We build conveyor lines for solar wafers. When a downstream station pauses, wafers pile up on the belt.
We need a wafer buffer lift: a vertical linear actuator that takes wafers off the belt and returns them.

1. Volume and price: 200 a year, at most 2,400 euros each without the motor.
2. Wafers: square, 156 or 125 mm, 0.2 mm thick, 11 g. Hold at least 12. Touch only their edges and the outer 10 mm of the underside.
3. Belt: 80 mm wide, wafers overhanging both sides. You may place its centre line 120 to 160 mm ahead of our pedestal's front edge. Wafers must be able to run straight through.
4. Taking one wafer off the belt: 0.2 s.
5. Vertical travel: at least 210 mm, because belt heights differ between lines.
6. Changing wafer size: by hand, within 10 minutes, with no parts to store.
7. Mounting: four M5 threads in the pedestal, 108 mm front to back and 127 mm across, the front pair 7 mm behind the edge.
8. Room: 530 mm front to back, 200 mm wide, and 530 mm up to our hood. Ahead of the pedestal it may dip 90 mm below the pedestal's top.
9. Mass: 10 kg at most, for one fitter.
10. Motor: our stock 100 W servo with brake and encoder. 3000 rpm, 0.32 N m rated, 0.95 peak; 40 mm flange, pilot 30, two M4 on a 46 circle, keyed shaft 8 x 25, length 139.5.
11. Power loss must not let the load fall. After coming down on an obstacle, it must still hold wafers level within 0.3 mm.
12. Signals: a 24 V home signal, and a steel edge on the moving part's right side for our own limit switch.
13. Dry room air, 15 to 35 C. Greasing twice a year at most, covers on.
14. The maker is a general machine builder with welding, sheet metal, turning, milling and grinding. Foundries, moulders, extruders, gear makers, coaters and motion catalogues are within reach.

## Design

Axes: x points forward over the belt, z up, and the lifting screw stands at x = y = 0. Sizes are in millimetres.

**What the brief turns into**

1. **Load cases.** I estimate 2.0 kg of moving parts. With 0.5 kg allowed for wafers, the weight is about 25 N. That is small; the hard case is coming down on an obstacle with the motor pushing. It sizes the arm, the guides and the drive's settings.

2. **Speed.** A 7.2 step in 0.15 s needs a peak of 2 x 7.2 / 0.15 = 96 mm/s and 1.3 m/s². That is far below gravity, so wafers stay on their supports when the lift drops.

**Taking a wafer without gripping it**

3. **Combs on both sides of the belt.** A vacuum gripper would touch the wafer's face and need a second motion to stack. Four toothed combs need only the lift: they stand beside the belt, the wafer runs in between them, and one step up picks it off. They hang from two yokes under an arm, so the path along the belt stays open.

4. **Comb size.** Sixteen teeth at 7.2 give 15 slots. A ridge between the teeth guides the wafer, and the teeth reach 7.5 past it. Ridges 157.7 apart leave a 156 wafer 0.85 of play a side.

5. **Two wafer sizes.** A second set of combs would have to be stored. Instead each yoke slides 15.5 along a slot in the arm, and the slot's ends set the two widths. One M5 screw clamps each yoke. Its notch has 0.06 of play on the 40 wide arm, which keeps it nearly square while it is tightened.

**Lifting under a low hood**

6. **Screw, not belt.** A toothed-belt axis is cheaper, but if the belt breaks, the motor's brake no longer holds the load. A 12 x 10 ball screw keeps a solid path. The jaw coupling has keyed hubs, and its jaws still engage if the spider fails.

7. **Motor at a right angle.** Standing in line on the coupling housing, the motor would end at 437 + 139.5 = 576.5. Cutting the travel to 210 saves 30, and 546.5 still hits the hood. Lying sideways it would reach 164 from the screw, and with 80 on the other side that breaks the 200 width. So it lies backward.

8. **Worm gear.** One 5:1 mesh turns the corner and slows the screw to 600 rpm, or 100 mm/s. The 19.2 degree lead angle can drive back, so the brake is needed. It has to hold about 25 N x 10 mm / (2π x 5) = 8 N mm. The throated bronze wheel is a stock item; a special one would strain the price.

**Surviving an obstacle**

9. **Torque limit.** At rated torque the thrust is 0.32 x 5 x 0.72 x 2π / 0.010 = 720 N. The arm's weakest section is at the inner slot, 184.5 from the outer yoke. With 4,758 mm⁴ and 9.54 to the top fibre, 720 N gives 266 MPa, and 6061-T6 yields at about 240. A heavier arm costs mass for a rare event. I set the drive to 0.16 N m instead: 360 N and 133 MPa. Normal running should need about 0.09 N m, to be tested.

10. **Arm foot.** On its four front screws alone, the 8 thick foot would see 360 x 221 / 309 mm³ = 257 MPa at the lower screw holes. Three M4 class 12.9 screws from behind the carriage plate therefore hold the heel.

11. **Guides.** Two miniature 12 rails stand 88 apart, with blocks 52 apart in height. A landing at full speed, at 575 N, puts 575 x 277.7 / 52 / 2 = 1.54 kN on each block, plus 0.25 sideways if one foot takes it; a block bears 2.84 kN.

12. **Landing feet.** On plain yoke legs the acetal combs would reach 1.6 lower than the aluminium and land first, and a broken comb no longer holds wafers level. So each leg ends in a foot, 6 thick and milled in one piece with the yoke, that runs out to the tooth tips. It lies one pitch below the lowest tooth, so wafers still run through when all 15 slots are full. A landing at full speed may put 575 N on one foot's tip: 575 x 17 / 180 mm³ = 54 MPa in the foot, and about 70 in the leg. The yoke stays seated on the arm if its clamp screw pulls more than 575 x 17 / 4 = 2.4 kN; tightened to 4 N m, it pulls about 4.

**A straight column at a fair price**

13. **Extruded column.** A solid billet of 74 x 142 x 354 weighs 10 kg before milling, and a weldment would need straightening. A hollow 6063-T6 extrusion brings channel, chambers and rail ledges with it, and only seats, ends and holes are cut. Dowels at both ends, reamed from the rail seats, line the screw up with the rails.

14. **Travel.** Between polyurethane buffers the carriage moves 240. Fifteen steps use 108, which leaves 132 for different belt heights.

**Signals and grease**

15. **Home and limit.** An inductive sensor on the column sees a 430 steel flag, set 1.5 from its face. A 3 thick steel vane on the carriage's right side serves the line's own switch. Nothing electric rides on the carriage, so no cable moves with it.

16. **Grease.** A nipple on the saddle feeds the nut. The 17 gap between column and front cover lets a 15 coupler reach it. A hole in the column's side lets a needle reach one rail.

**Making**

- Column: extruded, sawn, with rail seats and ends milled in one set-up; anodised.
- Plates, saddle, housing, gear case, arm, yokes: milled from 6061-T6 and anodised. Bores that share an axis are cut together.
- Combs: moulded in acetal, 800 a year from one tool, so all four are identical and everything draws along the teeth.
- Worm: turned 42CrMo4, nitrided, journals ground, flanks polished. Wheel shaft, sleeve and spacer: turned 303, the shaft's journals ground.
- Bearing cap and retainer: turned 6061-T6.
- Front cover, access cover, vane and sensor plate: laser cut.
- Flag and vane holder: milled from bar.
- Bought: guides, ball screw, bearings, worm wheel, coupling, buffers, sensor and cord, grease nipple, cable tie and mount, keys, fasteners.

**Assembly**

1. Press the dowels into the column, fit and align the rails, run the blocks on, and screw on the saddle.
2. Lower the screw through the saddle with its nut loose. Fit both end plates.
3. Fit the paired bearings, retainer and lock nut. With the nut near the top, fasten it.
4. Fit the coupling and its housing. Build and grease the gear case, and run it in on the bench.
5. Set the case on the housing. Drive its screws from the open column, up through the top plate, and clamp the coupling from the front.
6. Slide the motor's keyed shaft into the worm. Fit both covers.
7. Screw the arm to the carriage plate on the bench, fit them on the saddle's dowels, then add the yokes with their combs.
8. Fit flag, vane, sensor and cord. Set the torque limit before the first run.

**Check against the brief**

1. Price: not costed; quotes must be set against the 2,400 euros before release. The extrusion, the single comb tool and the stock wheel serve it.
2. Wafers: met, 15 held of 12 asked; teeth reach at most 7.5 of the allowed 10 under a wafer.
3. Belt: met. The centre line is 138 ahead of the edge (120 to 160), and at the 125 setting 111.7 stays free between tooth tips for the 80 belt.
4. Step: 0.15 s worked out; settling to be tested.
5. Travel: met, 240 against 210.
6. Size change: no parts to store; the time is to be tested.
7. Mounting: met, M5 holes 108 x 127 apart, the front pair 7 behind the edge.
8. Room: met. 474 long (530), about 180 wide with the hanging sensor plug (200), 488.5 high (530), dipping 82 (90).
9. Mass: estimated 9.1 kg with the motor, to be weighed.
10. Motor: met for flange (pilot 30, M4 on 46) and shaft (8 x 25, keyed); the drive must hold it to half its rated torque.
11. Power loss: brake to be tested. Level within 0.3, also after an obstacle: to be tested; the yokes' feet land before the combs. With the load central, the arm stays below yield at 360 N; on one foot alone it also twists. At full speed the rotor's momentum may raise the load to about 575 N, or 213 MPa. One foot then adds 575 x 45 = 26 N m of twist; the stress at the slot must be worked out before release, and the arm made thicker if it reaches 240.
12. Signals: home sensor and steel edge are provided; switching to be tested.
13. Grease: nipple and one rail reachable with the cover on; reaching the other rail through the side gap, and the half-year interval, are to be tested. If the needle can't reach it, the column needs a second hole. Air at 15 to 35 C: not shown; ratings of greases and bought parts must be checked.

**Trade-offs and open points**

- The arm depends on the drive's torque limit. At the motor's rated torque it would already stay bent. This stays open until the buyer agrees to the limit; otherwise the arm needs a deeper rib, and the guides must be larger too, as the 2,150 N at peak torque would put 5.7 kN on each block.
- A yoke clamped fully askew moves a comb's ridge by 0.06 / 8 x 45 = 0.34. With both askew, the play falls to about 0.5 a side, or 0.24 at the loosest fit of 0.108. The wafers' size tolerance has to be asked; if it needs more, the notch must be longer.
- The stock wheel's sizes must be confirmed with its supplier before the gear case is released.

design.py (build123d, millimetres) builds the pieces and their assembly, and ends with product, the parts list, where each made piece names the folder of its shop programs. Its other words: bodies: what moves as one, the first standing still; joins: how the copies of a body hold; joints: a tree, each at 0 in the pose drawn; holds_by: the pair that keeps a setting, or hand, or load; flexible: thin and springy; stops: copies that meet at the end of a range; couples: gears, screws, belts and cables; order: each copy with the way it comes from, and how far; show: about six seconds of the product at work; stands: false if it is held, hung or bolted down; mounted: what a wall, door or bench holds; slack: loose by nature, but captive; edge: stands at a table's edge; part_of: the larger machine; in_place: wound, tied or threaded where it sits; carries: the load of its use; yearly: how many are made in a year; spec: the ratings, loads, sizes and flows of such a product; drives: what moves each axis; tools: tool points with their payload; unit: two parts of one bought reducer or screw; harnesses: wires and cables with their ends, holds and runs, cut to length; fills: oil, gas, sand, potting or vacuum in a vessel, not drawn; tolerances: datums, sizes and fits that matter, by piece. Part 1 of 3:

FILE: design.py
"""Wafer buffer lift: a servo, a worm gear and a ball screw raise four combs on a cantilever arm."""
import math

from build123d import *


# The ball screw stands on x = y = 0, the foot on z = 0, and the arm points to +x.


def circle_of(pcd, angles):
    return [(pcd / 2 * math.cos(math.radians(a)), pcd / 2 * math.sin(math.radians(a))) for a in angles]


# ---- Metric threads: pitch, clearance hole, cap head, key, counterbore
PITCH = {2: 0.4, 3: 0.5, 4: 0.7, 5: 0.8, 6: 1}
CLEAR = {2: 2.2, 3: 3.4, 4: 4.5, 5: 5.5, 6: 6.6}
CAP_HEAD = {3: 5.5, 4: 7, 5: 8.5, 6: 10}
CAP_KEY = {3: 2.5, 4: 3, 5: 4, 6: 5}
BUTTON_KEY = {3: 2, 4: 2.5, 5: 3}
COUNTERBORE = {2: 4.2, 3: 6.5, 4: 7.5, 5: 10, 6: 11}
SPRING_WASHER = {4: (4.1, 7.6, 0.9), 5: (5.1, 9.2, 1.2)}  # DIN 127 B: bore, outside, thickness
TAP_DEEP = {3: 7.5, 4: 10, 5: 12}  # blind threads
EDGE, LEAD_IN = 0.5, 0.3  # chamfers on handled edges, and at the mouths of fits
UNDERCUT_R = 0.5  # the grinding wheel's run-out at a shaft's shoulder
DRILL_ANGLE = 140
REAM_STOCK, REAM_PAST = 0.2, 1  # the drill before a reamer is so much smaller, and goes so much deeper
SLIP, TIGHT, PIN_TIGHT = 0.03, 0.04, 0.02  # play of a sleeve or pilot; interference of a pressed cap, and of a pin
RUNNING = 0.1  # play between the parts of a bought unit
DOWEL_D, DOWEL_L, DOWEL_IN, DOWEL_ROOM = 4, 10, 6, 4.5
# Parallel keys to DIN 6885, the motor's in the size that 40-flange servos have: width, length, depth in the shaft, depth in the hub
WHEEL_KEY, MOTOR_KEY, COUPLING_KEY = (3, 10, 1.8, 1.4), (3, 14, 1.8, 1.4), (2, 10, 1.2, 1)

# ---- Foot plate
PLATE_W = 144  # foot, top plate, saddle and carriage plate
FOOT_T = 13
FOOT_BACK, FOOT_FRONT = -76, 47
FOOT_CORNER = 2
MOUNT_HOLES = [(x, y) for x in (-68, 40) for y in (-63.5, 63.5)]
END_SINK = 6  # counterbores of the M5 screws in both end plates

# ---- Column
COLUMN_L, COLUMN_W = 354, 142
COLUMN_BACK, COLUMN_FRONT = -50, 24
COLUMN_TOP = FOOT_T + COLUMN_L
COLUMN_CORNER, COLUMN_NOSE = 3, 1
COLUMN_WALL = 4
LIP_Y, LIP_ROOT_Y, LIP_ROOT_X = 64, 58.5, 18
LEDGE_X, LEDGE_T = 13, 8  # the rails' seats
CHANNEL_W, CHANNEL_FLOOR = 60, -22
DATUM_H = 1.5  # the milled edges that rails and blocks are pushed against
FLUTES, FLUTE_PITCH, FLUTE_X, FLUTE_R, FLUTE_DEEP = 14, 3.3, -13.5, 1.5, 0.5
PORTS = [(x, y) for x in (-43.5, 12.5) for y in (-63, 63)]
PORT_WALL = 7  # from a screw port's centre to the side chamber
COLUMN_DOWELS = [(9.5, y) for y in (-35, 35)]  # they put the end plates' bearing seats in line with the rails
OIL_HOLE_X, OIL_HOLE_Z, OIL_HOLE_D = 20, 202, 3  # with the carriage run past it, an oiler's needle reaches the near rail

# ---- Top plate and front cover
TOP_T, TOP_CORNER = 17, 4
DECK = COLUMN_TOP + TOP_T
COVER_X, COVER_T, COVER_W = 41, 3, 117
COVER_FRONT = COVER_X + COVER_T
COVER_NECK_W, COVER_NECK_H, COVER_NECK_R = 96, 40, 3
COVER_PLAY = 0.4  # in its seats, and above the foot's seating face
COVER_HOLE_EDGE = 5
COVER_LOW_HOLES = [(y, COVER_HOLE_EDGE) for y in (-37, 37)]
COVER_TOP_HOLES = [(y, DECK - COVER_HOLE_EDGE) for y in (-49, 49)]

# ---- Guides: miniature profile rail 12 with standard blocks
RAIL_Y, RAIL_L, RAIL_W, RAIL_H, RAIL_WAIST = 44, 340, 12, 8, 10
RAIL_HOLES, RAIL_PITCH, RAIL_HOLE, RAIL_HEAD, RAIL_SINK = 13, 25, 3.5, 6, 4.5
RAIL_Z = FOOT_T + COLUMN_L / 2
RAIL_EDGE = RAIL_Y - RAIL_W / 2
RAIL_SCREWS = [(y, RAIL_Z + (k - (RAIL_HOLES - 1) / 2) * RAIL_PITCH) for y in (-RAIL_Y, RAIL_Y) for k in range(RAIL_HOLES)]
BLOCK_H, BLOCK_GAP, BLOCK_W, BLOCK_L, BLOCK_STEEL, BLOCK_TAP = 13, 3, 27, 34.7, 21.7, 3.5
BLOCK_HOLES = [(along, across) for along in (-7.5, 7.5) for across in (-10, 10)]
WIPER_L, WIPER_SINK, WIPER_TAP = (BLOCK_L - BLOCK_STEEL) / 2, 2, 4.5
WIPER_HOLES = [(BLOCK_H / 2, y) for y in (-9.5, 9.5)]
BLOCKS = [(y, z) for y in (-RAIL_Y, RAIL_Y) for z in (-26, 26)]  # from the carriage's middle
BLOCK_SCREWS = [(y + across, z + along) for y, z in BLOCKS for along, across in BLOCK_HOLES]

# ---- Saddle and carriage plate
CARRIAGE_Z, CARRIAGE_H = 184, 79
SADDLE_TOP = CARRIAGE_Z + CARRIAGE_H / 2
SADDLE_X = LEDGE_X + BLOCK_H
SADDLE_T, SADDLE_SINK = 13, 6
WING_T = 11
BLOCK_EDGES = (BLOCK_W / 2 - RAIL_Y, RAIL_Y - BLOCK_W / 2 - EDGE)  # only the near blocks lie against theirs
NUT_BOSS_W, NUT_BOSS_BACK, NUT_BOSS_H = 46, -17, 32
# Grease goes down from a nipple on the saddle's top, along a plugged gallery in the boss, and up into the nut's flange
GREASE_Y, GALLERY_DEEP, GALLERY_M, GALLERY_TAP, RISER_D = 18, 13, 5, 7.5, 3
NIPPLE_AT, RISER_AT = (SADDLE_X + SADDLE_T / 2, GREASE_Y), (0, GREASE_Y)
GALLERY_AT, GALLERY_L = (GREASE_Y, CARRIAGE_H / 2 - GALLERY_DEEP), NIPPLE_AT[0] - NUT_BOSS_BACK
NIPPLE_TAP, NIPPLE_DRILLED = 7.5, GALLERY_DEEP + 3
NIPPLE_M, NIPPLE_THREAD, NIPPLE_AF, NIPPLE_H, NIPPLE_Z, NIPPLE_BORE = 6, 5.5, 9, 12.5, 8, 2.5  # DIN 71412 C
NIPPLE_HEAD = [(0, 3), (4.5, 3), (5.9, 2.45), (7.3, 2.45), (8.3, 3.25), (9.4, 3.25), (12, 1.6)]  # reach from the thread's axis, and radius
CARRIAGE_X, CARRIAGE_T, CARRIAGE_SINK = 46.5, 8, 4.5
CARRIAGE_FRONT = CARRIAGE_X + CARRIAGE_T
CARRIAGE_HOLES = [(side * (PLATE_W - WING_T) / 2, z) for side in (-1, 1) for z in (-34.5, 0, 34.5)]
ARM_GROOVE, ARM_PLAY = 2, 0.1
CARRIAGE_DOWELS = [(side * (PLATE_W - WING_T) / 2, side * 22) for side in (-1, 1)]  # they keep the combs level when the plate is refitted

# ---- End buffers and the lift's travel
BUFFER_X, BUFFER_D, BUFFER_R, BUFFER_M, BUFFER_THREAD, BUFFER_SINK = 29.5, 20, 2, 6, 8, 7
LOWER_BUFFER_H, UPPER_BUFFER_H = 15, 20  # the upper one, squeezed by the peak thrust, still keeps the nut off the top plate
LIFT_DOWN = FOOT_T + LOWER_BUFFER_H - (SADDLE_TOP - CARRIAGE_H)
LIFT_UP = COLUMN_TOP - UPPER_BUFFER_H - SADDLE_TOP

# ---- Bearings to ISO 15: bore, outside, width, inner ring's outside
B608 = (8, 22, 7, 12.5)  # also the angular contact 708
B6000 = (10, 26, 8, 15.1)
B625 = (5, 16, 5, 8.5)
B6802 = (15, 24, 5, 17.9)
RING_SHARE, SEAL_BACK, SEAL_T = 0.2, 0.3, 0.5  # an outer ring's face as a share of the section; the seals lie back from it
RING_TIGHT, JOURNAL_TIGHT, QUILL_TIGHT = 0.01, 0.005, 0.01  # M7 seats for the wheel's bearings; k5 journals, up to 10 across and over it
TAIL_JOURNAL, WHEEL_JOURNAL, WORM_JOURNAL = (size[0] + JOURNAL_TIGHT for size in (B608, B6000, B625))
QUILL_JOURNAL = B6802[0] + QUILL_TIGHT
CLIP_8 = (7.6, 0.8, 1.5, 3.2)  # DIN 471: groove, thickness, width, lug
CLIP_10 = (9.6, 1, 1.8, 3.3)
SNAP_T, SNAP_W, SNAP_SHAFT_GROOVE, SNAP_BORE_GROOVE, SNAP_GAP = 1.2, 1.75, 14.4, 24.8, 4  # flat snap rings without lugs, WR 15 and BR 24
CLIP_PLAY = 0.1

# ---- Ball screw 12 x 10 with an end-cap nut
SCREW_D, SCREW_LEAD, SCREW_GROOVES, SCREW_ROOT = 12, 10, 4, 10.6
SCREW_TURNS, TRACK_SHARE = 35, 0.7  # the thread's length in leads; a track's width as a share of the pitch
SCREW_TAIL, SCREW_END_D, SCREW_COLLAR_D = 9.5, 6, 10
FLOAT_DEEP, FLOAT_RELIEF_DEEP, SHOULDER_BORE = 8, 10.5, 18
THRUST_PROUD, RETAINER_NIP = 1.5, 0.6  # the paired bearings stand proud and pilot the retainer, which nips the narrowest pair too
THRUST_TOP = DECK + THRUST_PROUD
THRUST_Z = THRUST_TOP - 2 * B608[2]
SCREW_COLLAR = (THRUST_Z - FOOT_T - SCREW_TURNS * SCREW_LEAD) / 2  # plain length at each end of the thread
RETAINER_D, RETAINER_T, RETAINER_PCD = 42, 6, 32
RETAINER_HOLES = circle_of(RETAINER_PCD, range(45, 360, 90))
SPACER_D, SPACER_L = 12, 3
LOCK_NUT_AF, LOCK_NUT_H, LOCK_NUT_COLLAR = 14, 6.5, 1  # M8 x 1
NUT_D, NUT_CAP_L, NUT_CAP_SINK = 24, 6, 1
NUT_SEAT_D = 24.3  # the nut finds the screw's axis in it before its flange is tightened
NUT_BODY_L, NUT_TAP, OIL_WAY = 18, 5, 1.5
NUT_FLANGE_D, NUT_FLANGE_T, NUT_FLATS, NUT_PCD = 44, 6, 27, 36
NUT_HOLES = circle_of(NUT_PCD, (60, 120, 240, 300))
NUT_CAP_PCD = 18
NUT_CAP_HOLES = circle_of(NUT_CAP_PCD, range(75, 360, 90))

# ---- Coupling housing and its access cover
HOUSING_W, HOUSING_TOP_W, HOUSING_H, HOUSING_KNEE = 100, 70, 53, 23
HOUSING_HOLES = [(x, y) for x in (-41.5, 13.5) for y in (-42, 42)]
HOUSING_DOWELS = [(-14, y) for x, y in HOUSING_HOLES[:2]]  # they line the wheel's shaft up with the screw
HOUSING_SEAT = 20  # height of the screws' seats
LAND_Z, LAND_OUT = 28, 1  # a land blunts the feather edge where each counterbore leaves the slope
HOUSING_LANDS = [(x, y + math.copysign(LAND_OUT, y)) for x, y in HOUSING_HOLES]
ROOM_W, ROOM_R, ROOF_T, ROOF_BORE = 64, 8.5, 5, 22
ACCESS_T, ACCESS_TAP = 1.5, 7.7
ACCESS_HOLES = [(y, 15.5) for y in (-36.5, 36.5)]

# ---- Jaw coupling 14, with keyed clamp hubs; should its spider fail, the jaws still hold the load
COUPLING_D, COUPLING_L, COUPLING_HUB = 30, 35, 11
JAWS, JAW_BORE, JAW_GAP, SPIDER_EYE = 2, 16, 1.5, 10
JAW_ANGLE = 90 / JAWS  # of each jaw, and of each of the spider's arms
COUPLING_Z = DECK + 12
COUPLING_REACH = COUPLING_HUB + JAW_GAP  # of each shaft into the coupling
SCREW_END_Z = COUPLING_Z - 0.5
COUPLING_SLIT, COUPLING_SEAT, COUPLING_TAP = 1, 3.5, 9
HUB_MIDDLES = (COUPLING_HUB / 2, COUPLING_L - COUPLING_HUB / 2)
COUPLING_SCREWS = [(9.5, z) for z in HUB_MIDDLES]
SCREW_KEY_Z, SHAFT_KEY_Z = (COUPLING_Z + z for z in HUB_MIDDLES)

# ---- Worm gear case
CASE_SIDE, CENTRES = 49, 25
CASE_Z = DECK + HOUSING_H
CASE_HALF = CASE_SIDE / 2
WORM_Z = CASE_Z + CASE_HALF
BOSS_D, BOSS_H = 34, 2.5
HEIGHT = CASE_Z + CASE_SIDE + BOSS_H
CASE_HOLES = [(x, y) for x in (-17, 17) for y in (-19, 19)]
DRIVER_HOLE_D = 8  # in the top plate, for the case's screws and their driver
WHEEL_ROOM_D, WHEEL_ROOM_H, WORM_ROOM_D, WORM_ROOM_L = 36.6, 33, 22, 40
CAP_D, CAP_H, CAP_PILOT = 38, 14, 2
CAP_SEAT_D = CAP_D + TIGHT + SLIP  # in the coupling housing
CAP_END_ROOM = 0.1  # under the cap, so that the case seats on its own face
CAP_SEAT_DEEP = CAP_PILOT + CAP_END_ROOM
CASE_TAP = 8.5
CASE_PLUG = (14, 18)  # grease hole
CASE_SPARE_HOLES = [(-20, -19), (-18.5, CENTRES)]

# ---- Worm and wheel, right-handed, 5:1
MODULE, STARTS, TEETH, PRESSURE_ANGLE, BACKLASH = 1.5, 4, 20, 20, 0.15
LEAD_ANGLE = 19.2
WHEEL_PCD = MODULE * TEETH / math.cos(math.radians(LEAD_ANGLE))
WORM_PCD = 2 * CENTRES - WHEEL_PCD
WORM_LEAD = math.pi * WHEEL_PCD * STARTS / TEETH
RATIO = TEETH / STARTS
WORM_TIP_D, WORM_ROOT_D = WORM_PCD + 2 * MODULE, WORM_PCD - 2.5 * MODULE
WORM_FLANK = math.tan(math.radians(PRESSURE_ANGLE)) / math.cos(math.radians(LEAD_ANGLE))  # slope in the axial section
WHEEL_D, WHEEL_W, WHEEL_HUB_D, WHEEL_HUB_L = 36, 12, 20, 5  # a gear maker's stock wheel for centres of 25
THROAT_R, TIP_CLEARANCE = WORM_PCD / 2 - MODULE, 0.25 * MODULE  # the wheel's rim wraps round the worm
WORM_L, WORM_CHAMFER, WORM_RELIEF, WORM_RELIEF_D, WORM_FILLET = 16, 1.5, 4.5, 14, 1
WORM_COLLAR_D, WORM_NECK_D = 17, 8
# The worm's hollow end, its quill, runs in the bearing that takes the thrust both ways; the motor's shaft floats in its bore
QUILL_END, QUILL_SHOULDER, QUILL_BORE, QUILL_BORE_L, QUILL_KEYWAY_L, QUILL_KEYWAY_R = -21.5, -14, 8.1, 24, 20, 0.5
QUILL_BEARING_X = QUILL_SHOULDER - B6802[2]
SNAP_GROOVE_X = QUILL_BEARING_X - SNAP_T - CLIP_PLAY
WORM_CENTRE, SHAFT_CENTRE = 1, 1.5  # depths of the centre holes
SHAFT_END_D, SHAFT_COLLAR_D, SHAFT_STEP = 8, 14, 3
SHAFT_Z = COUPLING_Z + COUPLING_L - COUPLING_REACH
LOW_BEARING_Z = CASE_Z - CAP_PILOT
TOP_BEARING_Z = HEIGHT - B6000[2]
SLEEVE_Z = LOW_BEARING_Z + B6000[2]
WHEEL_Z = WORM_Z - WHEEL_W / 2
SLEEVE_L = WHEEL_Z - WHEEL_HUB_L - SLEEVE_Z
# Undercuts: the seat's diameter and the groove's middle, from the middle of worm or wheel
WORM_UNDERCUTS = [(WORM_JOURNAL, CASE_HALF - B625[2] + UNDERCUT_R), (QUILL_JOURNAL, QUILL_SHOULDER - UNDERCUT_R)]
SHAFT_UNDERCUTS = [(SHAFT_END_D, LOW_BEARING_Z - WORM_Z - SHAFT_STEP - UNDERCUT_R), (WHEEL_JOURNAL, WHEEL_W / 2 - UNDERCUT_R),
                   (WHEEL_JOURNAL, TOP_BEARING_Z - WORM_Z + UNDERCUT_R)]

# ---- Servo with brake; 40 flange: pilot 30, M4 on a circle of 46, keyed shaft 8 x 25
MOTOR_SQ, MOTOR_L, MOTOR_CORNER, MOTOR_FLANGE = 40, 139.5, 3, 5
MOTOR_PILOT, MOTOR_PILOT_H, MOTOR_SEAT_DEEP, MOTOR_PCD = 30, 2.5, 2.7, 46
MOTOR_SHAFT_D, MOTOR_SHAFT_L, MOTOR_KEY_X, ROTOR_L = 8, 25, 15, 100
MOTOR_HOLES = [(side * MOTOR_PCD / math.sqrt(8),) * 2 for side in (-1, 1)]
MOTOR_RELIEF_R = 4  # two corners are fluted from end to end, for the screws and their key
BRAKE_SEAM_X, BRAKE_SEAM_W, BRAKE_SEAM_DEEP = -76, 0.6, 0.3  # where the brake's housing meets the stator
ENCODER_L, ENCODER_R, ENCODER_END_R, ENCODER_RIM_L, ENCODER_RIM = 30, 4, 1.5, 2.5, 0.75
TERMINAL_X, TERMINAL_Z, TERMINAL_W, TERMINAL_H, TERMINAL_OUT, TERMINAL_BEVEL = -50.5, 3.5, 20, 26, 12, 3.5
TERMINAL_SCREW_PITCH, TERMINAL_SINK_D, TERMINAL_SINK = 20, 7, 6
OUTLET_W, OUTLET_H, OUTLET_R = 13, 22, 1
BOOT_D, BOOT_OUT, BOOT_BEND_R = 7.5, 5, 5
GROMMET_D, GROMMET_TIP_D, GLAND_D, GLAND_T, GLAND_SCREW_PITCH = 9, 6, 19, 3, 13
MOTOR_HEAD_D, MOTOR_HEAD_H = 3.2, 1.5  # the small screws of gland and terminal cover
# Where the leads leave the motor, from the middle of its flange
POWER_OUT, BRAKE_OUT, ENCODER_OUT = (-29, -31, 6), (-87, -29, 5), (-131, -30, 3)
ELBOW_AT, ELBOW_WAY, ELBOW_TAIL = Vector(ENCODER_OUT) - (0, BOOT_OUT, 0), (0.7, -0.3, -0.65), 10
ELBOW_END = ELBOW_AT + Vector(ELBOW_WAY).normalized() * ELBOW_TAIL

# ---- Arm
ARM_X, ARM_END = CARRIAGE_FRONT - ARM_GROOVE, 310
ARM_Z, ARM_W, ARM_T = 170, 40, 8
RIB_W, RIB_H, RIB_NOSE = 15, 7, 5
ARM_FOOT_T, ARM_FOOT_H = 8, 48.5
ARM_HOLES = [(y, z) for y in (-14, 14) for z in (17, 42)]
# Screws from behind the carriage plate hold the arm's heel, so that a yoke which lands on something doesn't bend the upright foot
HEEL_HOLES, HEEL_SINK, HEEL_TAP = [(y, ARM_T / 2) for y in (-13, 0, 13)], 3, 10.5
RIB_TOP = ARM_Z + ARM_T + RIB_H

# ---- Combs and yokes, for square solar wafers of 156 and 125
WAFER, SMALL_WAFER, WAFER_PLAY = 156, 125, 0.85
COMB_W, COMB_H, COMB_Z = 30, 17, 102
COMB_TEETH, COMB_PITCH, TOOTH_ROOT, TOOTH_TIP = 16, 7.2, 1.8, 1.2
COMB_L = COMB_TEETH * COMB_PITCH
END_TOOTH = (COMB_L - COMB_PITCH) / 2
COMB_EDGE, COMB_CROWN, COMB_WALL, COMB_RIB, COMB_DRAFT = 2.5, 5, 1.8, 1.3, 1
COMB_ARCH = ((COMB_W / 2) ** 2 + (COMB_CROWN - COMB_EDGE) ** 2) / (2 * (COMB_CROWN - COMB_EDGE))
COMB_R = 0.5  # inside corners
RIDGE_H, RIDGE_R = 9.5, 10  # the round ridge between the teeth leads a wafer in and centres it
COMB_BOSS_D, COMB_PILOT, COMB_PILOT_DEEP = 5.8, 2.3, 8
PEG_W, PEG_T, PEG_L = 3.25, 1, 2.5  # two flat pegs on the rib set each comb's height in its yoke
COMB_HOLE_PITCH = 34
COMB_PEGS, COMB_HOLES = ([side * k * COMB_HOLE_PITCH for side in (-1, 1)] for k in (0.5, 1.5))
YOKE_W, YOKE_T, YOKE_BRIDGE, YOKE_R = 120, 8, 39, 3.5
YOKE_FOOT_T = 6  # a foot under each comb lands first; it lies a pitch below the lowest tooth, so that wafers pass when all slots are full
YOKE_H = ARM_Z + ARM_T - COMB_Z + END_TOOTH + COMB_PITCH + YOKE_FOOT_T
YOKE_SHOULDER_W, YOKE_SHOULDER_H = 9.5, 8
YOKE_PLAY = 0.06  # a close fit, which slides once anodised and keeps the yoke square while its screw is tightened
YOKE_NOTCH_W = ARM_W + YOKE_PLAY
SLIDE_BAND = 0.012  # plus or minus, on each flank of arm and notch
YOKE_CHANNEL_W, YOKE_CHANNEL_L, YOKE_CHANNEL_DEEP = 20, 127, 2
LEG_Y = (YOKE_W - COMB_W) / 2
INNER_YOKE_X = 93
OUTER_YOKE_X = INNER_YOKE_X + YOKE_T + WAFER + 2 * (WAFER_PLAY + RIDGE_H)
YOKE_TRAVEL = (WAFER - SMALL_WAFER) / 2
ARM_SLOTS = [INNER_YOKE_X + YOKE_TRAVEL / 2 - ARM_X, OUTER_YOKE_X - YOKE_TRAVEL / 2 - ARM_X]
ARM_SLOT_L = YOKE_TRAVEL + 5 + ARM_PLAY  # for an M5 screw
YOKE_HOLES = [(y, COMB_Z - ARM_Z + z) for y in (-LEG_Y, LEG_Y) for z in COMB_HOLES + COMB_PEGS]
WASHER_T, ARM_WASHER_T = 1, 0.6

# ---- Home flag (+y) and limit vane (-y)
SIDE_HOLE_X = 32
FLAG_BACK, FLAG_FRONT, FLAG_H = 19.5, 37, 50
FLAG_T = 12
FLAG_HOLES = [(SIDE_HOLE_X, z) for z in (-12.5, 12.5)]
FLAG_SET = 1  # slots under the screw heads set the sensor's gap by so much each way
HOLDER_BACK, HOLDER_STEP, HOLDER_FRONT, HOLDER_T, HOLDER_SINK = 15, 28, 37.5, 8, 3
HOLDER_TOP, HOLDER_WAIST, HOLDER_BOTTOM, HOLDER_R = 11.5, -10.5, -34, 2.5
HOLDER_HOLES = [(SIDE_HOLE_X, z) for z in (-5.5, 6.5)]
VANE_T, VANE_PROUD = 3, 2
VANE_HOLES = [((HOLDER_BACK + HOLDER_STEP) / 2, z) for z in (-27.5, -15.5)]

# ---- Home sensor on the column's +y side; it switches as the flag rises past its face
SENSOR_X, SENSOR_Z = 18, 310  # its face and middle
SENSOR_D, SENSOR_H, SENSOR_T, SENSOR_SPOT = 16, 28, 10, 7
SENSOR_HOLES = [(-SENSOR_D / 2 - side * 4, side * 10.5) for side in (-1, 1)]
SENSOR_WASHER_T = 0.5
SENSOR_R, SENSOR_SPOT_DEEP = 1.5, 0.2
SENSOR_PLUG_X, SENSOR_STUB_D, SENSOR_STUB, SENSOR_PLUG_GAP = -SENSOR_D / 2, 8, 7.5, 1.5  # M8 x 1 to IEC 61076-2-104
SENSOR_PLATE_W, SENSOR_PLATE_H, SENSOR_PLATE_R = 20, 43, 2
SENSOR_PLATE_T = 3  # it brings the whole sensing face before the flag
SENSOR_RELIEF_W = 6  # in the plate behind the plug's nut, which turns clear of it
SENSOR_TIP_ROOM = 1.5  # in the column, for the tips of the sensor's screws
SENSOR_PLATE_HOLES = [(-16, z) for z in (-17.5, 17.5)]
SENSOR_Y = COLUMN_W / 2 + SENSOR_PLATE_T
PLUG_NUT_D, PLUG_NUT_L, PLUG_NUT_THREAD, SENSOR_PLUG_L = 10, 11, 7, 38
SENSOR_PLUG_STEPS = [(11, 20), (10, 23), (11, 29), (9, 34), (7, SENSOR_PLUG_L)]  # diameter, up to length
HOST_PLUG_STEPS = [(6, 6), (9, 22), (SENSOR_STUB_D, 28)]

# ---- The sensor's spare cord hangs in a hank from one tie. The tie's mount is screwed on, because tape doesn't hold on the flutes
SENSOR_LEAD_D = 3.5
HANK_TURNS, HANK_TURN_L = 3, 150  # of a stock cord with 0.5 m between its plugs
HANK_LOOP = [(-3, -16), (-11, -30), (-24, -38), (-37, -32), (-39, -18), (-34, -3), (-27, 11), (-15, 17), (-4, 12)]  # x and z from the tie
HANK_ENTRY_L, HANK_TAIL_L = 20.5, 29.5  # free lengths from the sensor's plug to the tie, and from the tie to the host's plug
HANK_T = (HANK_TURNS + 1) * SENSOR_LEAD_D  # its strands lie side by side in the tie
TIE_X, TIE_Z, TIE_W, TIE_T, TIE_LOCK = 5, 237, 3.6, 1, 5
MOUNT_SQ, MOUNT_T, MOUNT_R, MOUNT_BRIDGE_W, MOUNT_GAP, MOUNT_SLOT_W = 19, 1.5, 2, 3.5, 2, 4
MOUNT_H = 2 * MOUNT_T + MOUNT_GAP
TIE_MOUNT_HOLES = [(x, 0) for x in (-6.5, 6.5)]

# ---- Plugs at the ends of the leads: where the lead enters, and the way the plug points
POWER_PLUG = ((-117, -24, 247), (0.12, 0, -1))
BRAKE_PLUG = ((-114, -47, 210), (-0.48, 0, -1))
ENCODER_PLUG = ((-124, -5, 227), (0.02, 0, -1))
HOST_PLUG = ((-4, 92, 210.5), (-0.6, 0.15, -0.8))
POWER_TWIST, BRAKE_TWIST, ENCODER_TWIST = -35, 40, -35  # about their leads
# Latching plugs for power and brake, at the 6.2 pitch of the JST VL series
WAY_PITCH, TOWER_W, TOWER_L, CONTACT_D = 6.2, 4.8, 10, 2.5
PLUG_L, PLUG_WALL = 50, 1.5
HOOD_L, HOOD_NECK_L, HOOD_SKIRT_L, HOOD_WALL, HOOD_R = 32, 8, 5, 1, 2
LATCH_W, LATCH_T, LATCH_GAP, LATCH_L, LATCH_ROOT = 6, 1.5, 2, 24, 3
POWER_NECK, BRAKE_NECK = 11, 9
# High-density D-sub plug, size E; its hood as rows of length, width and thickness
D_SUB_L, D_SUB_W, D_SUB_T, D_SUB_SHOULDER = 50, 33, 15, 38
D_SUB_HOOD = [(0, 11, 11), (HOOD_NECK_L, 11, 11), (22, 18, D_SUB_T), (D_SUB_SHOULDER, 18, D_SUB_T)]
SHELL_W, SHELL_H, SHELL_T, SHELL_R = 31, 12.5, 3, 1
NOSE_W, NOSE_H, NOSE_L, NOSE_R, NOSE_ANGLE, NOSE_WALL = 17, 8.5, 6, 2, 80, 0.6
JACK_PITCH, JACK_D, JACK_KNOB_D, JACK_KNOB_L = 25, 2.8, 5.5, 20  # 4-40 UNC
JACKS = [(side * JACK_PITCH / 2, 0) for side in (-1, 1)]
LEAD_D, BRAKE_LEAD_D = 6.5, 5
MARKER_D, MARKER_L, MARKER_GAP = 10, 16, 1.5
# The motor's leads: free length, and the points that they hang through
POWER_RUN = [255, (-54, -28, 458), (-59, -41, 439), (-76, -43, 395), (-99, -33, 331), (-116, -24, 285)]
BRAKE_RUN = [280, (-106, -23, 457), (-102, -32, 430), (-104, -27, 390), (-112, -20, 350), (-114, -32, 300), (-102, -46, 253)]
ENCODER_RUN = [240, (-137, -15, 435), (-137, -11, 389), (-130, -7, 292)]

UP, DOWN, FRONT, BACK, NEAR, FAR = (0, 0, 1), (0, 0, -1), (1, 0, 0), (-1, 0, 0), (0, -1, 0), (0, 1, 0)
ABOVE = (Align.CENTER, Align.CENTER, Align.MIN)
BELOW = (Align.CENTER, Align.CENTER, Align.MAX)


# ======== Places and features

def facing(point, way):
    """A place at the point, with its z along the way."""
    return Location(Plane(origin=point, z_dir=way))


def on_x(x, points, way=FRONT, z=0):
    return [facing((x, u, z + v), way) for u, v in points]


def on_y(y, points, way=FAR, x=0, z=0):
    return [facing((x + u, y, z + v), way) for u, v in points]


def on_z(z, points, way=UP):
    return [facing((u, v, z), way) for u, v in points]


def span(u0, u1, v0, v1, radius=0, mode=Mode.ADD):
    """A rectangle between two corners, in the sketch that is open."""
    with Locations(((u0 + u1) / 2, (v0 + v1) / 2)):
        if radius:
            RectangleRounded(abs(u1 - u0), abs(v1 - v0), radius, mode=mode)
        else:
            Rectangle(abs(u1 - u0), abs(v1 - v0), mode=mode)


def bore(places, d, depth):
    with Locations(*places):
        Cylinder(d / 2, depth, align=BELOW, mode=Mode.SUBTRACT)


def tap(places, d, depth=None, core=None):
    """Blind threads, drilled three pitches deeper, or as deep as core says."""
    depth = depth or TAP_DEEP[d]
    bore(places, d, depth)
    bore(places, d - PITCH[d], core or depth + 3 * PITCH[d])


def counterbore(places, d, sink, depth):
    bore(places, CLEAR[d], depth)
    bore(places, COUNTERBORE[d], sink)


def seat(places, d, depth, lead_in=LEAD_IN):
    """A bore that fits, with its lead-in."""
    bore(places, d, depth)
    with Locations(*places):
        Cone(d / 2, d / 2 + lead_in, lead_in, align=BELOW, mode=Mode.SUBTRACT)


def ream(places, d, depth):
    bore(places, d, depth)
    bore(places, round(d - REAM_STOCK, 1), depth + REAM_PAST)


def centre_hole(places, depth):
    with Locations(*places):
        Cone(0, depth, depth, align=BELOW, mode=Mode.SUBTRACT)


def key_place(d, z, key):
    """The floor of a keyseat about z, in the +x side of a shaft of that diameter."""
    return Location((d / 2 - key[2], 0, z), (0, 90, 0))


def keyseat(d, z, key):
    width, length, _, _ = key
    with BuildPart() as room:
        with BuildSketch(key_place(d, z, key)):
            SlotOverall(length, width)
        extrude(amount=width)
    return room.part


def keyway(d, z, length, key, play=0, radius=0):
    """The room for a key from z upward, in the +x side of a bore of that diameter."""
    width, _, _, deep = key
    with BuildPart() as room:
        with BuildSketch(Plane.XY.offset(z)):
            span(0, d / 2 + deep, -(width + play) / 2, (width + play) / 2, radius)
        extrude(amount=length)
    return room.part


def stepped(steps, start=0, undercuts=(), fillets=None):
    """Half the section of a shaft along z, from (diameter, up to z) steps. fillets: the radius at the shoulders that rise from a diameter."""
    points = [(0, start)]
    for d, z in steps:
        points += [(d / 2, points[-1][1]), (d / 2, z)]
    roots = [Vector(min(d, after) / 2, z) for (d, z), (after, _) in zip(steps, steps[1:])]
    with BuildSketch(Plane.XZ) as half:
        Polygon(*points, (0, points[-1][1]), align=None)
        for d, radius in (fillets or {}).items():
            fillet([v for v in half.vertices() if Vector(v) in roots and math.isclose(2 * v.X, d)], radius)
        for d, z in undercuts:
            with Locations((d / 2, z)):
                Circle(UNDERCUT_R, mode=Mode.SUBTRACT)
    return half.sketch


def ring(inside, outside, height, edge=0):
    with BuildPart() as part:
        with BuildSketch():
            Circle(outside / 2)
            Circle(inside / 2, mode=Mode.SUBTRACT)
        extrude(amount=height)
        if edge:
            chamfer(part.edges().filter_by(GeomType.CIRCLE), edge)
    return part.part


# ======== Frame

def make_foot_plate():
    with BuildPart() as foot:
        with BuildSketch() as outline:
            span(FOOT_BACK, FOOT_FRONT, -PLATE_W / 2, PLATE_W / 2)
            chamfer(outline.vertices(), FOOT_CORNER)
        extrude(amount=FOOT_T)
        chamfer(foot.edges().filter_by(Plane.XY), EDGE)
        with BuildSketch():  # the cover's seat
            span(COVER_X, FOOT_FRONT, -(COVER_NECK_W + COVER_PLAY) / 2, (COVER_NECK_W + COVER_PLAY) / 2)
        extrude(amount=FOOT_T, mode=Mode.SUBTRACT)
        counterbore(on_z(FOOT_T, MOUNT_HOLES), 5, END_SINK, FOOT_T)
        counterbore(on_z(0, PORTS, DOWN), 5, END_SINK, FOOT_T)
        counterbore(on_z(0, [(BUFFER_X, 0)], DOWN), BUFFER_M, BUFFER_SINK, FOOT_T)
        seat([(0, 0, FOOT_T)], B608[1], FLOAT_DEEP)  # floating bearing
        bore([(0, 0, FOOT_T)], SHOULDER_BORE, FLOAT_RELIEF_DEEP)
        ream(on_z(FOOT_T, COLUMN_DOWELS), DOWEL_D + SLIP, DOWEL_ROOM)
        tap(on_x(COVER_X, COVER_LOW_HOLES), 3)
    return foot.part


def column_section(stock=0):
    """With stock, the section as extruded, before the rails' seats are milled."""
    half = COLUMN_W / 2
    side = [(COLUMN_BACK, half - COLUMN_CORNER), (COLUMN_BACK + COLUMN_CORNER, half), (COLUMN_FRONT - COLUMN_NOSE, half),
            (COLUMN_FRONT, half - COLUMN_NOSE), (COLUMN_FRONT, LIP_Y), (LIP_ROOT_X, LIP_ROOT_Y), (LEDGE_X + stock, LIP_ROOT_Y),
            (LEDGE_X + stock, RAIL_EDGE + stock), (LEDGE_X + DATUM_H, RAIL_EDGE + stock), (LEDGE_X + DATUM_H, CHANNEL_W / 2), (CHANNEL_FLOOR, CHANNEL_W / 2)]
    back, web = COLUMN_BACK + COLUMN_WALL, CHANNEL_W / 2 + COLUMN_WALL
    port_x, port_y = PORTS[1]
    with BuildSketch() as chambers:
        span(port_x + PORT_WALL, LEDGE_X - LEDGE_T, web, half - COLUMN_WALL)
        span(back, LEDGE_X - LEDGE_T, web, port_y - PORT_WALL)
        mirror(about=Plane.XZ)
        span(back, CHANNEL_FLOOR - COLUMN_WALL, -CHANNEL_W / 2, CHANNEL_W / 2)
        fillet(chambers.vertices(), COLUMN_CORNER)
    with BuildSketch() as section:
        Polygon(*[(x, -y) for x, y in side], *reversed(side), align=None)
        fillet(section.vertices().filter_by_position(Axis.X, CHANNEL_FLOOR - 1, CHANNEL_FLOOR + 1), COLUMN_CORNER)
        add(chambers.sketch, mode=Mode.SUBTRACT)
        with Locations((FLUTE_X, 0)):
            with GridLocations(FLUTE_PITCH, COLUMN_W + 2 * (FLUTE_R - FLUTE_DEEP), FLUTES, 2):
                Circle(FLUTE_R, mode=Mode.SUBTRACT)
    return section.sketch


def make_column():
    with BuildPart() as column:
        extrude(column_section(), amount=COLUMN_L)
        bore(on_x(LEDGE_X, RAIL_SCREWS, z=-FOOT_T), 3, LEDGE_T)
        tap(on_z(0, PORTS, DOWN) + on_z(COLUMN_L, PORTS), 5)
        ream(on_z(0, COLUMN_DOWELS, DOWN) + on_z(COLUMN_L, COLUMN_DOWELS), DOWEL_D - PIN_TIGHT, DOWEL_IN)
        bore(on_y(COLUMN_W / 2, SENSOR_PLATE_HOLES, x=SENSOR_X, z=SENSOR_Z - FOOT_T), 3, COLUMN_WALL + COLUMN_CORNER)
        bore(on_y(COLUMN_W / 2, SENSOR_HOLES, x=SENSOR_X, z=SENSOR_Z - FOOT_T), CLEAR[3], SENSOR_TIP_ROOM)
        tap(on_y(COLUMN_W / 2, TIE_MOUNT_HOLES, x=TIE_X, z=TIE_Z - FOOT_T), 3)  # the rear one runs out into the side chamber
        bore(on_y(-COLUMN_W / 2, [(OIL_HOLE_X, OIL_HOLE_Z - FOOT_T)], NEAR), OIL_HOLE_D, COLUMN_W / 2 - LIP_ROOT_Y)
    return column.part


def make_top_plate():
    with BuildPart() as plate:
        with BuildSketch() as outline:
            span(COLUMN_BACK, COVER_FRONT, -PLATE_W / 2, PLATE_W / 2)
            chamfer(outline.vertices(), TOP_CORNER)
        extrude(amount=TOP_T)
        chamfer(plate.edges().filter_by(Plane.XY), EDGE)
        with BuildSketch():  # the cover's seat
            span(COVER_X, COVER_FRONT, -(COVER_W + COVER_PLAY) / 2, (COVER_W + COVER_PLAY) / 2)
        extrude(amount=TOP_T, mode=Mode.SUBTRACT)
        counterbore(on_z(TOP_T, PORTS), 5, END_SINK, TOP_T)
        seat([(0, 0, TOP_T)], B608[1], DECK - THRUST_Z)  # paired bearings
        bore([(0, 0, TOP_T)], SHOULDER_BORE, TOP_T)
        bore([(BUFFER_X, 0, TOP_T)], BUFFER_M, TOP_T)
        tap(on_z(TOP_T, RETAINER_HOLES), 4)
        tap(on_z(TOP_T, HOUSING_HOLES), 5)
        bore(on_z(TOP_T, CASE_HOLES), DRIVER_HOLE_D, TOP_T)
        ream(on_z(TOP_T, HOUSING_DOWELS), DOWEL_D - PIN_TIGHT, DOWEL_IN)
        ream(on_z(0, COLUMN_DOWELS, DOWN), DOWEL_D + SLIP, DOWEL_ROOM)
        tap(on_x(COVER_X, COVER_TOP_HOLES, z=-COLUMN_TOP), 3)
    return plate.part


def make_front_cover():
    with BuildPart() as cover:
        with BuildSketch(Plane.YZ) as blank:
            span(-COVER_W / 2, COVER_W / 2, COVER_NECK_H, DECK)
            span(-COVER_NECK_W / 2, COVER_NECK_W / 2, COVER_PLAY, COVER_NECK_H)
            fillet(blank.vertices().group_by(Axis.Y)[1].sort_by(Axis.X)[1:3], COVER_NECK_R)
            with Locations(*COVER_LOW_HOLES, *COVER_TOP_HOLES):
                Circle(CLEAR[3] / 2, mode=Mode.SUBTRACT)
        extrude(amount=COVER_T)
    return cover.part


def buffer(height, stud):
    with BuildPart() as part:
        Cylinder(BUFFER_D / 2, height, align=ABOVE)
        fillet(part.edges().sort_by(Axis.Z)[-1], BUFFER_R)
        if stud:
            Cylinder(BUFFER_M / 2, BUFFER_THREAD, align=BELOW)
        else:
            Cylinder(BUFFER_M / 2, BUFFER_THREAD, align=ABOVE, mode=Mode.SUBTRACT)
    return part.part


def make_lower_buffer():
    return buffer(LOWER_BUFFER_H, stud=False)


def make_upper_buffer():
    return buffer(UPPER_BUFFER_H, stud=True)


# ======== Guides and ball screw

def rail_section(play=0):
    w, n, h = RAIL_W / 2 + play, RAIL_WAIST / 2 + play, RAIL_H
    side = [(0, w), (0.45 * h, w), (0.58 * h, n), (0.68 * h, n), (0.8 * h, w), (0.95 * h + play, w), (h + play, w - 0.05 * h)]
    with BuildSketch() as section:
        Polygon(*[(x, -y) for x, y in side], *reversed(side), align=None)
    return section.sketch


def make_rail():
    with BuildPart() as rail:
        extrude(rail_section(), amount=RAIL_L / 2, both=True)
        holes = on_x(RAIL_H, [(0, z) for y, z in RAIL_SCREWS[:RAIL_HOLES]], z=-RAIL_Z)
        bore(holes, RAIL_HOLE, RAIL_H)
        bore(holes, RAIL_HEAD, RAIL_SINK)
    return rail.part


def make_guide_block():
    with BuildPart() as block:
        with BuildSketch():
            span(BLOCK_GAP, BLOCK_H, -BLOCK_W / 2, BLOCK_W / 2)
        extrude(amount=BLOCK_STEEL / 2, both=True)
        extrude(rail_section(RUNNING / 2), amount=BLOCK_STEEL / 2, both=True, mode=Mode.SUBTRACT)
        bore(on_x(BLOCK_H, [(across, along) for along, across in BLOCK_HOLES]), 3, BLOCK_TAP)
        bore(on_z(BLOCK_STEEL / 2, WIPER_HOLES) + on_z(-BLOCK_STEEL / 2, WIPER_HOLES, DOWN), 2, WIPER_TAP)
    return block.part


def make_block_wiper():
    """The end cap that returns a block's balls and wipes the rail."""
    with BuildPart() as wiper:
        with BuildSketch():
            span(BLOCK_GAP, BLOCK_H - EDGE, EDGE - BLOCK_W / 2, BLOCK_W / 2 - EDGE, EDGE)
            add(rail_section(RUNNING / 2), mode=Mode.SUBTRACT)
        extrude(amount=WIPER_L)
        counterbore(on_z(WIPER_L, WIPER_HOLES), 2, WIPER_SINK, WIPER_L)
        bore(on_z(WIPER_L, [((RAIL_H + BLOCK_H) / 2, 0)]), OIL_WAY, WIPER_L)  # oil hole
    return wiper.part

def make_ball_screw():
    journal, clip_z, start = B608[0], FOOT_T - B608[2], FOOT_T + SCREW_COLLAR
    with BuildSketch() as section:  # the ball tracks, cut across
        with BuildLine():
            for k in range(SCREW_GROOVES):
                rim = [Vector(SCREW_D / 2, 0).rotate(Axis.Z, 360 * (k + part) / SCREW_GROOVES)
                       for part in (-TRACK_SHARE / 2, TRACK_SHARE / 2, 0.5, 1 - TRACK_SHARE / 2)]
                ThreePointArc(rim[0], Vector(SCREW_ROOT / 2, 0).rotate(Axis.Z, 360 * k / SCREW_GROOVES), rim[1])
                ThreePointArc(*rim[1:])
        make_face()
    turn = Solid.extrude_linear_with_rotation(section.face(), (0, 0, 0), (0, 0, SCREW_LEAD), 360)
    turns = [Location((0, 0, start + k * SCREW_LEAD)) * turn for k in range(SCREW_TURNS)]
    with BuildPart() as screw:
        add(turns[0].fuse(*turns[1:], glue=True))
        revolve(stepped([(journal, clip_z - CLIP_8[1] - CLIP_PLAY), (CLIP_8[0], clip_z), (TAIL_JOURNAL, FOOT_T), (SCREW_COLLAR_D, start)], FOOT_T - SCREW_TAIL))
        revolve(stepped([(SCREW_COLLAR_D, THRUST_Z), (journal, SCREW_END_Z), (SCREW_END_D, COUPLING_Z + COUPLING_REACH)], THRUST_Z - SCREW_COLLAR))
        ends = screw.edges().filter_by(GeomType.CIRCLE).sort_by(Axis.Z)
        chamfer([ends[0], ends[-1]], EDGE)
        add(keyseat(SCREW_END_D, SCREW_KEY_Z, COUPLING_KEY), mode=Mode.SUBTRACT)
    return screw.part


def make_ball_nut():
    with BuildPart() as nut:
        with BuildSketch():
            Circle(NUT_FLANGE_D / 2)
            Rectangle(NUT_FLATS, NUT_FLANGE_D, mode=Mode.INTERSECT)
            with Locations(*NUT_HOLES):
                Circle(CLEAR[3] / 2, mode=Mode.SUBTRACT)
        extrude(amount=NUT_FLANGE_T)
        Cylinder((NUT_D - SLIP) / 2, NUT_BODY_L, align=BELOW)
        chamfer(nut.edges().filter_by(GeomType.CIRCLE).sort_by(Axis.Z)[0], EDGE)
        bore(on_z(NUT_FLANGE_T, NUT_CAP_HOLES) + on_z(-NUT_BODY_L, [(x, -y) for x, y in NUT_CAP_HOLES], DOWN), 2, NUT_TAP)
        bore(on_z(0, [RISER_AT], DOWN), RISER_D, NUT_FLANGE_T - OIL_WAY)  # grease port in the flange's face
        bore(on_y(GREASE_Y, [(0, NUT_FLANGE_T / 2)]), OIL_WAY, GREASE_Y)
        Hole((SCREW_D + RUNNING) / 2)
    return nut.part


def make_nut_cap():
    """It returns the balls and wipes the screw."""
    with BuildPart() as cap:
        add(ring(SCREW_D + RUNNING, NUT_D - EDGE, NUT_CAP_L, LEAD_IN))
        counterbore(on_z(NUT_CAP_L, NUT_CAP_HOLES), 2, NUT_CAP_SINK, NUT_CAP_L)
    return cap.part


def make_grease_nipple():
    """Fitted, its head points along the gap between column and front cover, which passes a gun's coupler of 15."""
    reach = NIPPLE_HEAD[-1][0]
    with BuildPart() as nipple:
        add(shank(NIPPLE_M, NIPPLE_THREAD))
        with BuildSketch():
            RegularPolygon(NIPPLE_AF / 2, 6, major_radius=False, rotation=30)
        extrude(amount=NIPPLE_H)
        with BuildSketch(Plane.XY.offset(NIPPLE_Z)):
            Polygon((0, 0), (reach, 0), *reversed(NIPPLE_HEAD), align=None)
        revolve(axis=Axis((0, 0, NIPPLE_Z), FRONT))
        bore(on_x(reach, [(0, NIPPLE_Z)]), OIL_WAY, reach)
        bore(on_z(-NIPPLE_THREAD, [(0, 0)], DOWN), NIPPLE_BORE, NIPPLE_THREAD + NIPPLE_Z + EDGE)
    return nipple.part


def make_bearing_retainer():
    with BuildPart() as retainer:
        add(ring(SHOULDER_BORE, RETAINER_D, RETAINER_T, LEAD_IN))
        seat(on_z(0, [(0, 0)], DOWN), B608[1] + SLIP, THRUST_PROUD - RETAINER_NIP)
        bore(on_z(RETAINER_T, RETAINER_HOLES), CLEAR[4], RETAINER_T)
    return retainer.part


def make_bearing_spacer():
    return ring(B608[0] + SLIP, SPACER_D, SPACER_L, LEAD_IN)


def make_lock_nut():
    with BuildPart() as nut:
        with BuildSketch(Plane.XY.offset(LOCK_NUT_COLLAR)):
            RegularPolygon(LOCK_NUT_AF / 2, 6, major_radius=False)
        extrude(amount=LOCK_NUT_H - LOCK_NUT_COLLAR)
        Cylinder(SPACER_D / 2, LOCK_NUT_COLLAR, align=ABOVE)
        Hole(B608[0] / 2)
    return nut.part


# ======== Carriage and wafer holder

def make_saddle():
    half, front, top = PLATE_W / 2, SADDLE_X + SADDLE_T, CARRIAGE_H / 2
    with BuildPart() as saddle:
        with BuildSketch():
            span(SADDLE_X, CARRIAGE_X, -half, half)
            span(SADDLE_X - DATUM_H, SADDLE_X, *BLOCK_EDGES)
            span(front, CARRIAGE_X, WING_T - half, half - WING_T, mode=Mode.SUBTRACT)  # the cover passes between the wings
        extrude(amount=top, both=True)
        with BuildSketch(Plane.XY.offset(top)):  # the nut's boss
            span(NUT_BOSS_BACK, SADDLE_X, -NUT_BOSS_W / 2, NUT_BOSS_W / 2)
        extrude(amount=-NUT_BOSS_H)
        seat([(0, 0, top)], NUT_SEAT_D, NUT_BOSS_H)
        tap(on_z(top, NUT_HOLES), 3)
        tap(on_z(top, [NIPPLE_AT]), NIPPLE_M, NIPPLE_TAP, NIPPLE_DRILLED)
        tap(on_x(NUT_BOSS_BACK, [GALLERY_AT], BACK), GALLERY_M, GALLERY_TAP, GALLERY_L)
        bore(on_z(top, [RISER_AT]), RISER_D, GALLERY_DEEP)
        counterbore(on_x(front, BLOCK_SCREWS), 3, SADDLE_SINK, SADDLE_T)
        tap(on_x(CARRIAGE_X, CARRIAGE_HOLES), 4)
        ream(on_x(CARRIAGE_X, CARRIAGE_DOWELS), DOWEL_D - PIN_TIGHT, DOWEL_IN)
        tap(on_y(half, FLAG_HOLES) + on_y(-half, HOLDER_HOLES, NEAR), 3)
    return saddle.part


def make_carriage_plate():
    with BuildPart() as plate:
        with BuildSketch(Plane.YZ):
            Rectangle(PLATE_W, CARRIAGE_H)
        extrude(amount=CARRIAGE_T)
        chamfer(plate.edges().filter_by(Axis.X), EDGE)
        with Locations((CARRIAGE_T, 0, 0)):  # the groove that squares the arm
            Box(2 * ARM_GROOVE, ARM_W + ARM_PLAY, CARRIAGE_H, mode=Mode.SUBTRACT)
        counterbore(on_x(CARRIAGE_T, CARRIAGE_HOLES), 4, CARRIAGE_SINK, CARRIAGE_T)
        bore(on_x(CARRIAGE_T, ARM_HOLES, z=ARM_Z - CARRIAGE_Z), 5, CARRIAGE_T)
        counterbore(on_x(0, HEEL_HOLES, BACK, ARM_Z - CARRIAGE_Z), 4, HEEL_SINK, CARRIAGE_T)
        ream(on_x(0, CARRIAGE_DOWELS, BACK), DOWEL_D + SLIP, DOWEL_ROOM)
    return plate.part


def make_arm():
    length, top = ARM_END - ARM_X, ARM_T + RIB_H
    with BuildPart() as arm:
        with BuildSketch(Plane.XZ):
            span(0, length, 0, ARM_T)
            span(0, ARM_FOOT_T, 0, ARM_FOOT_H)
        extrude(amount=ARM_W / 2, both=True)
        with BuildSketch(Plane.XZ):  # the rib
            Polygon((ARM_FOOT_T, ARM_T), (length, ARM_T), (length, top - RIB_NOSE), (length - RIB_NOSE, top), (ARM_FOOT_T, top), align=None)
        extrude(amount=RIB_W / 2, both=True)
        with BuildSketch():  # the slots' ends set the two wafer sizes
            with Locations(*[(x, 0) for x in ARM_SLOTS]):
                SlotOverall(ARM_SLOT_L, CLEAR[5])
        extrude(amount=top, mode=Mode.SUBTRACT)
        bore(on_x(ARM_FOOT_T, ARM_HOLES), CLEAR[5], ARM_FOOT_T)
        tap(on_x(0, HEEL_HOLES, BACK), 4, HEEL_TAP)
    return arm.part


def yoke_outline():
    side = [(YOKE_W / 2, ARM_T - YOKE_H), (YOKE_W / 2, ARM_T - YOKE_SHOULDER_H), (YOKE_W / 2 - YOKE_SHOULDER_W, ARM_T)]
    return [*side, *[(-y, z) for y, z in reversed(side)]]


def make_yoke():
    """Its origin lies in the notch's floor; the combs sit on its +x face."""
    half, bottom = YOKE_W / 2, ARM_T - YOKE_H
    with BuildPart() as yoke:
        with BuildSketch(Plane.YZ):
            Polygon(*yoke_outline(), align=None)
            span(-YOKE_NOTCH_W / 2, YOKE_NOTCH_W / 2, 0, ARM_T, mode=Mode.SUBTRACT)
            span(COMB_W - half, half - COMB_W, bottom - YOKE_R, ARM_T - YOKE_BRIDGE, YOKE_R, Mode.SUBTRACT)
        extrude(amount=YOKE_T / 2, both=True)
        chamfer(yoke.edges().group_by(Axis.Z)[0].group_by(Axis.X)[0], YOKE_CHANNEL_DEEP)
        with BuildSketch(Plane.YZ.offset(YOKE_T / 2)):  # feet, out to the tooth tips
            for y in (-LEG_Y, LEG_Y):
                span(y - COMB_W / 2, y + COMB_W / 2, bottom, bottom + YOKE_FOOT_T)
        extrude(amount=COMB_H)
        with BuildSketch(Plane.YZ.offset(-YOKE_T / 2)):  # channels for the screw heads
            for y in (-LEG_Y, LEG_Y):
                span(y - YOKE_CHANNEL_W / 2, y + YOKE_CHANNEL_W / 2, bottom - YOKE_R, bottom + YOKE_CHANNEL_L, YOKE_R)
        extrude(amount=YOKE_CHANNEL_DEEP, mode=Mode.SUBTRACT)
        bore(on_x(YOKE_T / 2, YOKE_HOLES), CLEAR[3], YOKE_T)
        tap([(0, 0, 0)], 5)
    return yoke.part


def comb_envelope():
    """The block, drafted on its sides and ends, that a comb lies in."""
    with BuildPart() as envelope:
        with BuildSketch(Plane.YZ):
            Rectangle(COMB_W, COMB_L)
        extrude(amount=COMB_H, taper=COMB_DRAFT)
    return envelope.part


def comb_section(wall=0):
    """Across a comb's arched back; with a wall, across the room under it."""
    half = COMB_W / 2 - wall
    with BuildSketch() as section:
        with Locations((COMB_CROWN - COMB_ARCH, 0)):
            Circle(COMB_ARCH - wall)
        span(0, COMB_H, -half, half, mode=Mode.INTERSECT)
        if wall:
            fillet(section.vertices().group_by(Axis.X)[1], COMB_R)
    return section.sketch


def comb_hollow():
    """The two rooms under a comb's back, on either side of its rib."""
    with BuildPart() as hollow:
        with BuildSketch(Plane.YZ):  # inside the ridge
            Rectangle(COMB_W, 2 * (END_TOOTH - COMB_WALL) + TOOTH_ROOT)
        extrude(amount=RIDGE_H, taper=COMB_DRAFT)
        with Locations((RIDGE_H - RIDGE_R, 0)):
            Cylinder(RIDGE_R - COMB_WALL, COMB_L, mode=Mode.INTERSECT)
        extrude(comb_section(COMB_WALL), amount=COMB_L / 2 + EDGE, both=True)
        with BuildSketch(Plane.ZY.offset(-RIDGE_H)) as rib:
            Rectangle(COMB_L + COMB_PITCH, COMB_RIB)
            with Locations(*[(z, 0) for z in COMB_HOLES]):  # screw bosses
                Circle(COMB_BOSS_D / 2)
            fillet([v for v in rib.vertices() if math.isclose(abs(v.Y), COMB_RIB / 2) and abs(v.X) < COMB_L / 2], COMB_RIB)
        extrude(amount=RIDGE_H, taper=COMB_DRAFT, mode=Mode.SUBTRACT)
        fillet(hollow.edges(Select.LAST).filter_by_position(Axis.X, COMB_WALL, RIDGE_H), COMB_R)
    return hollow.part
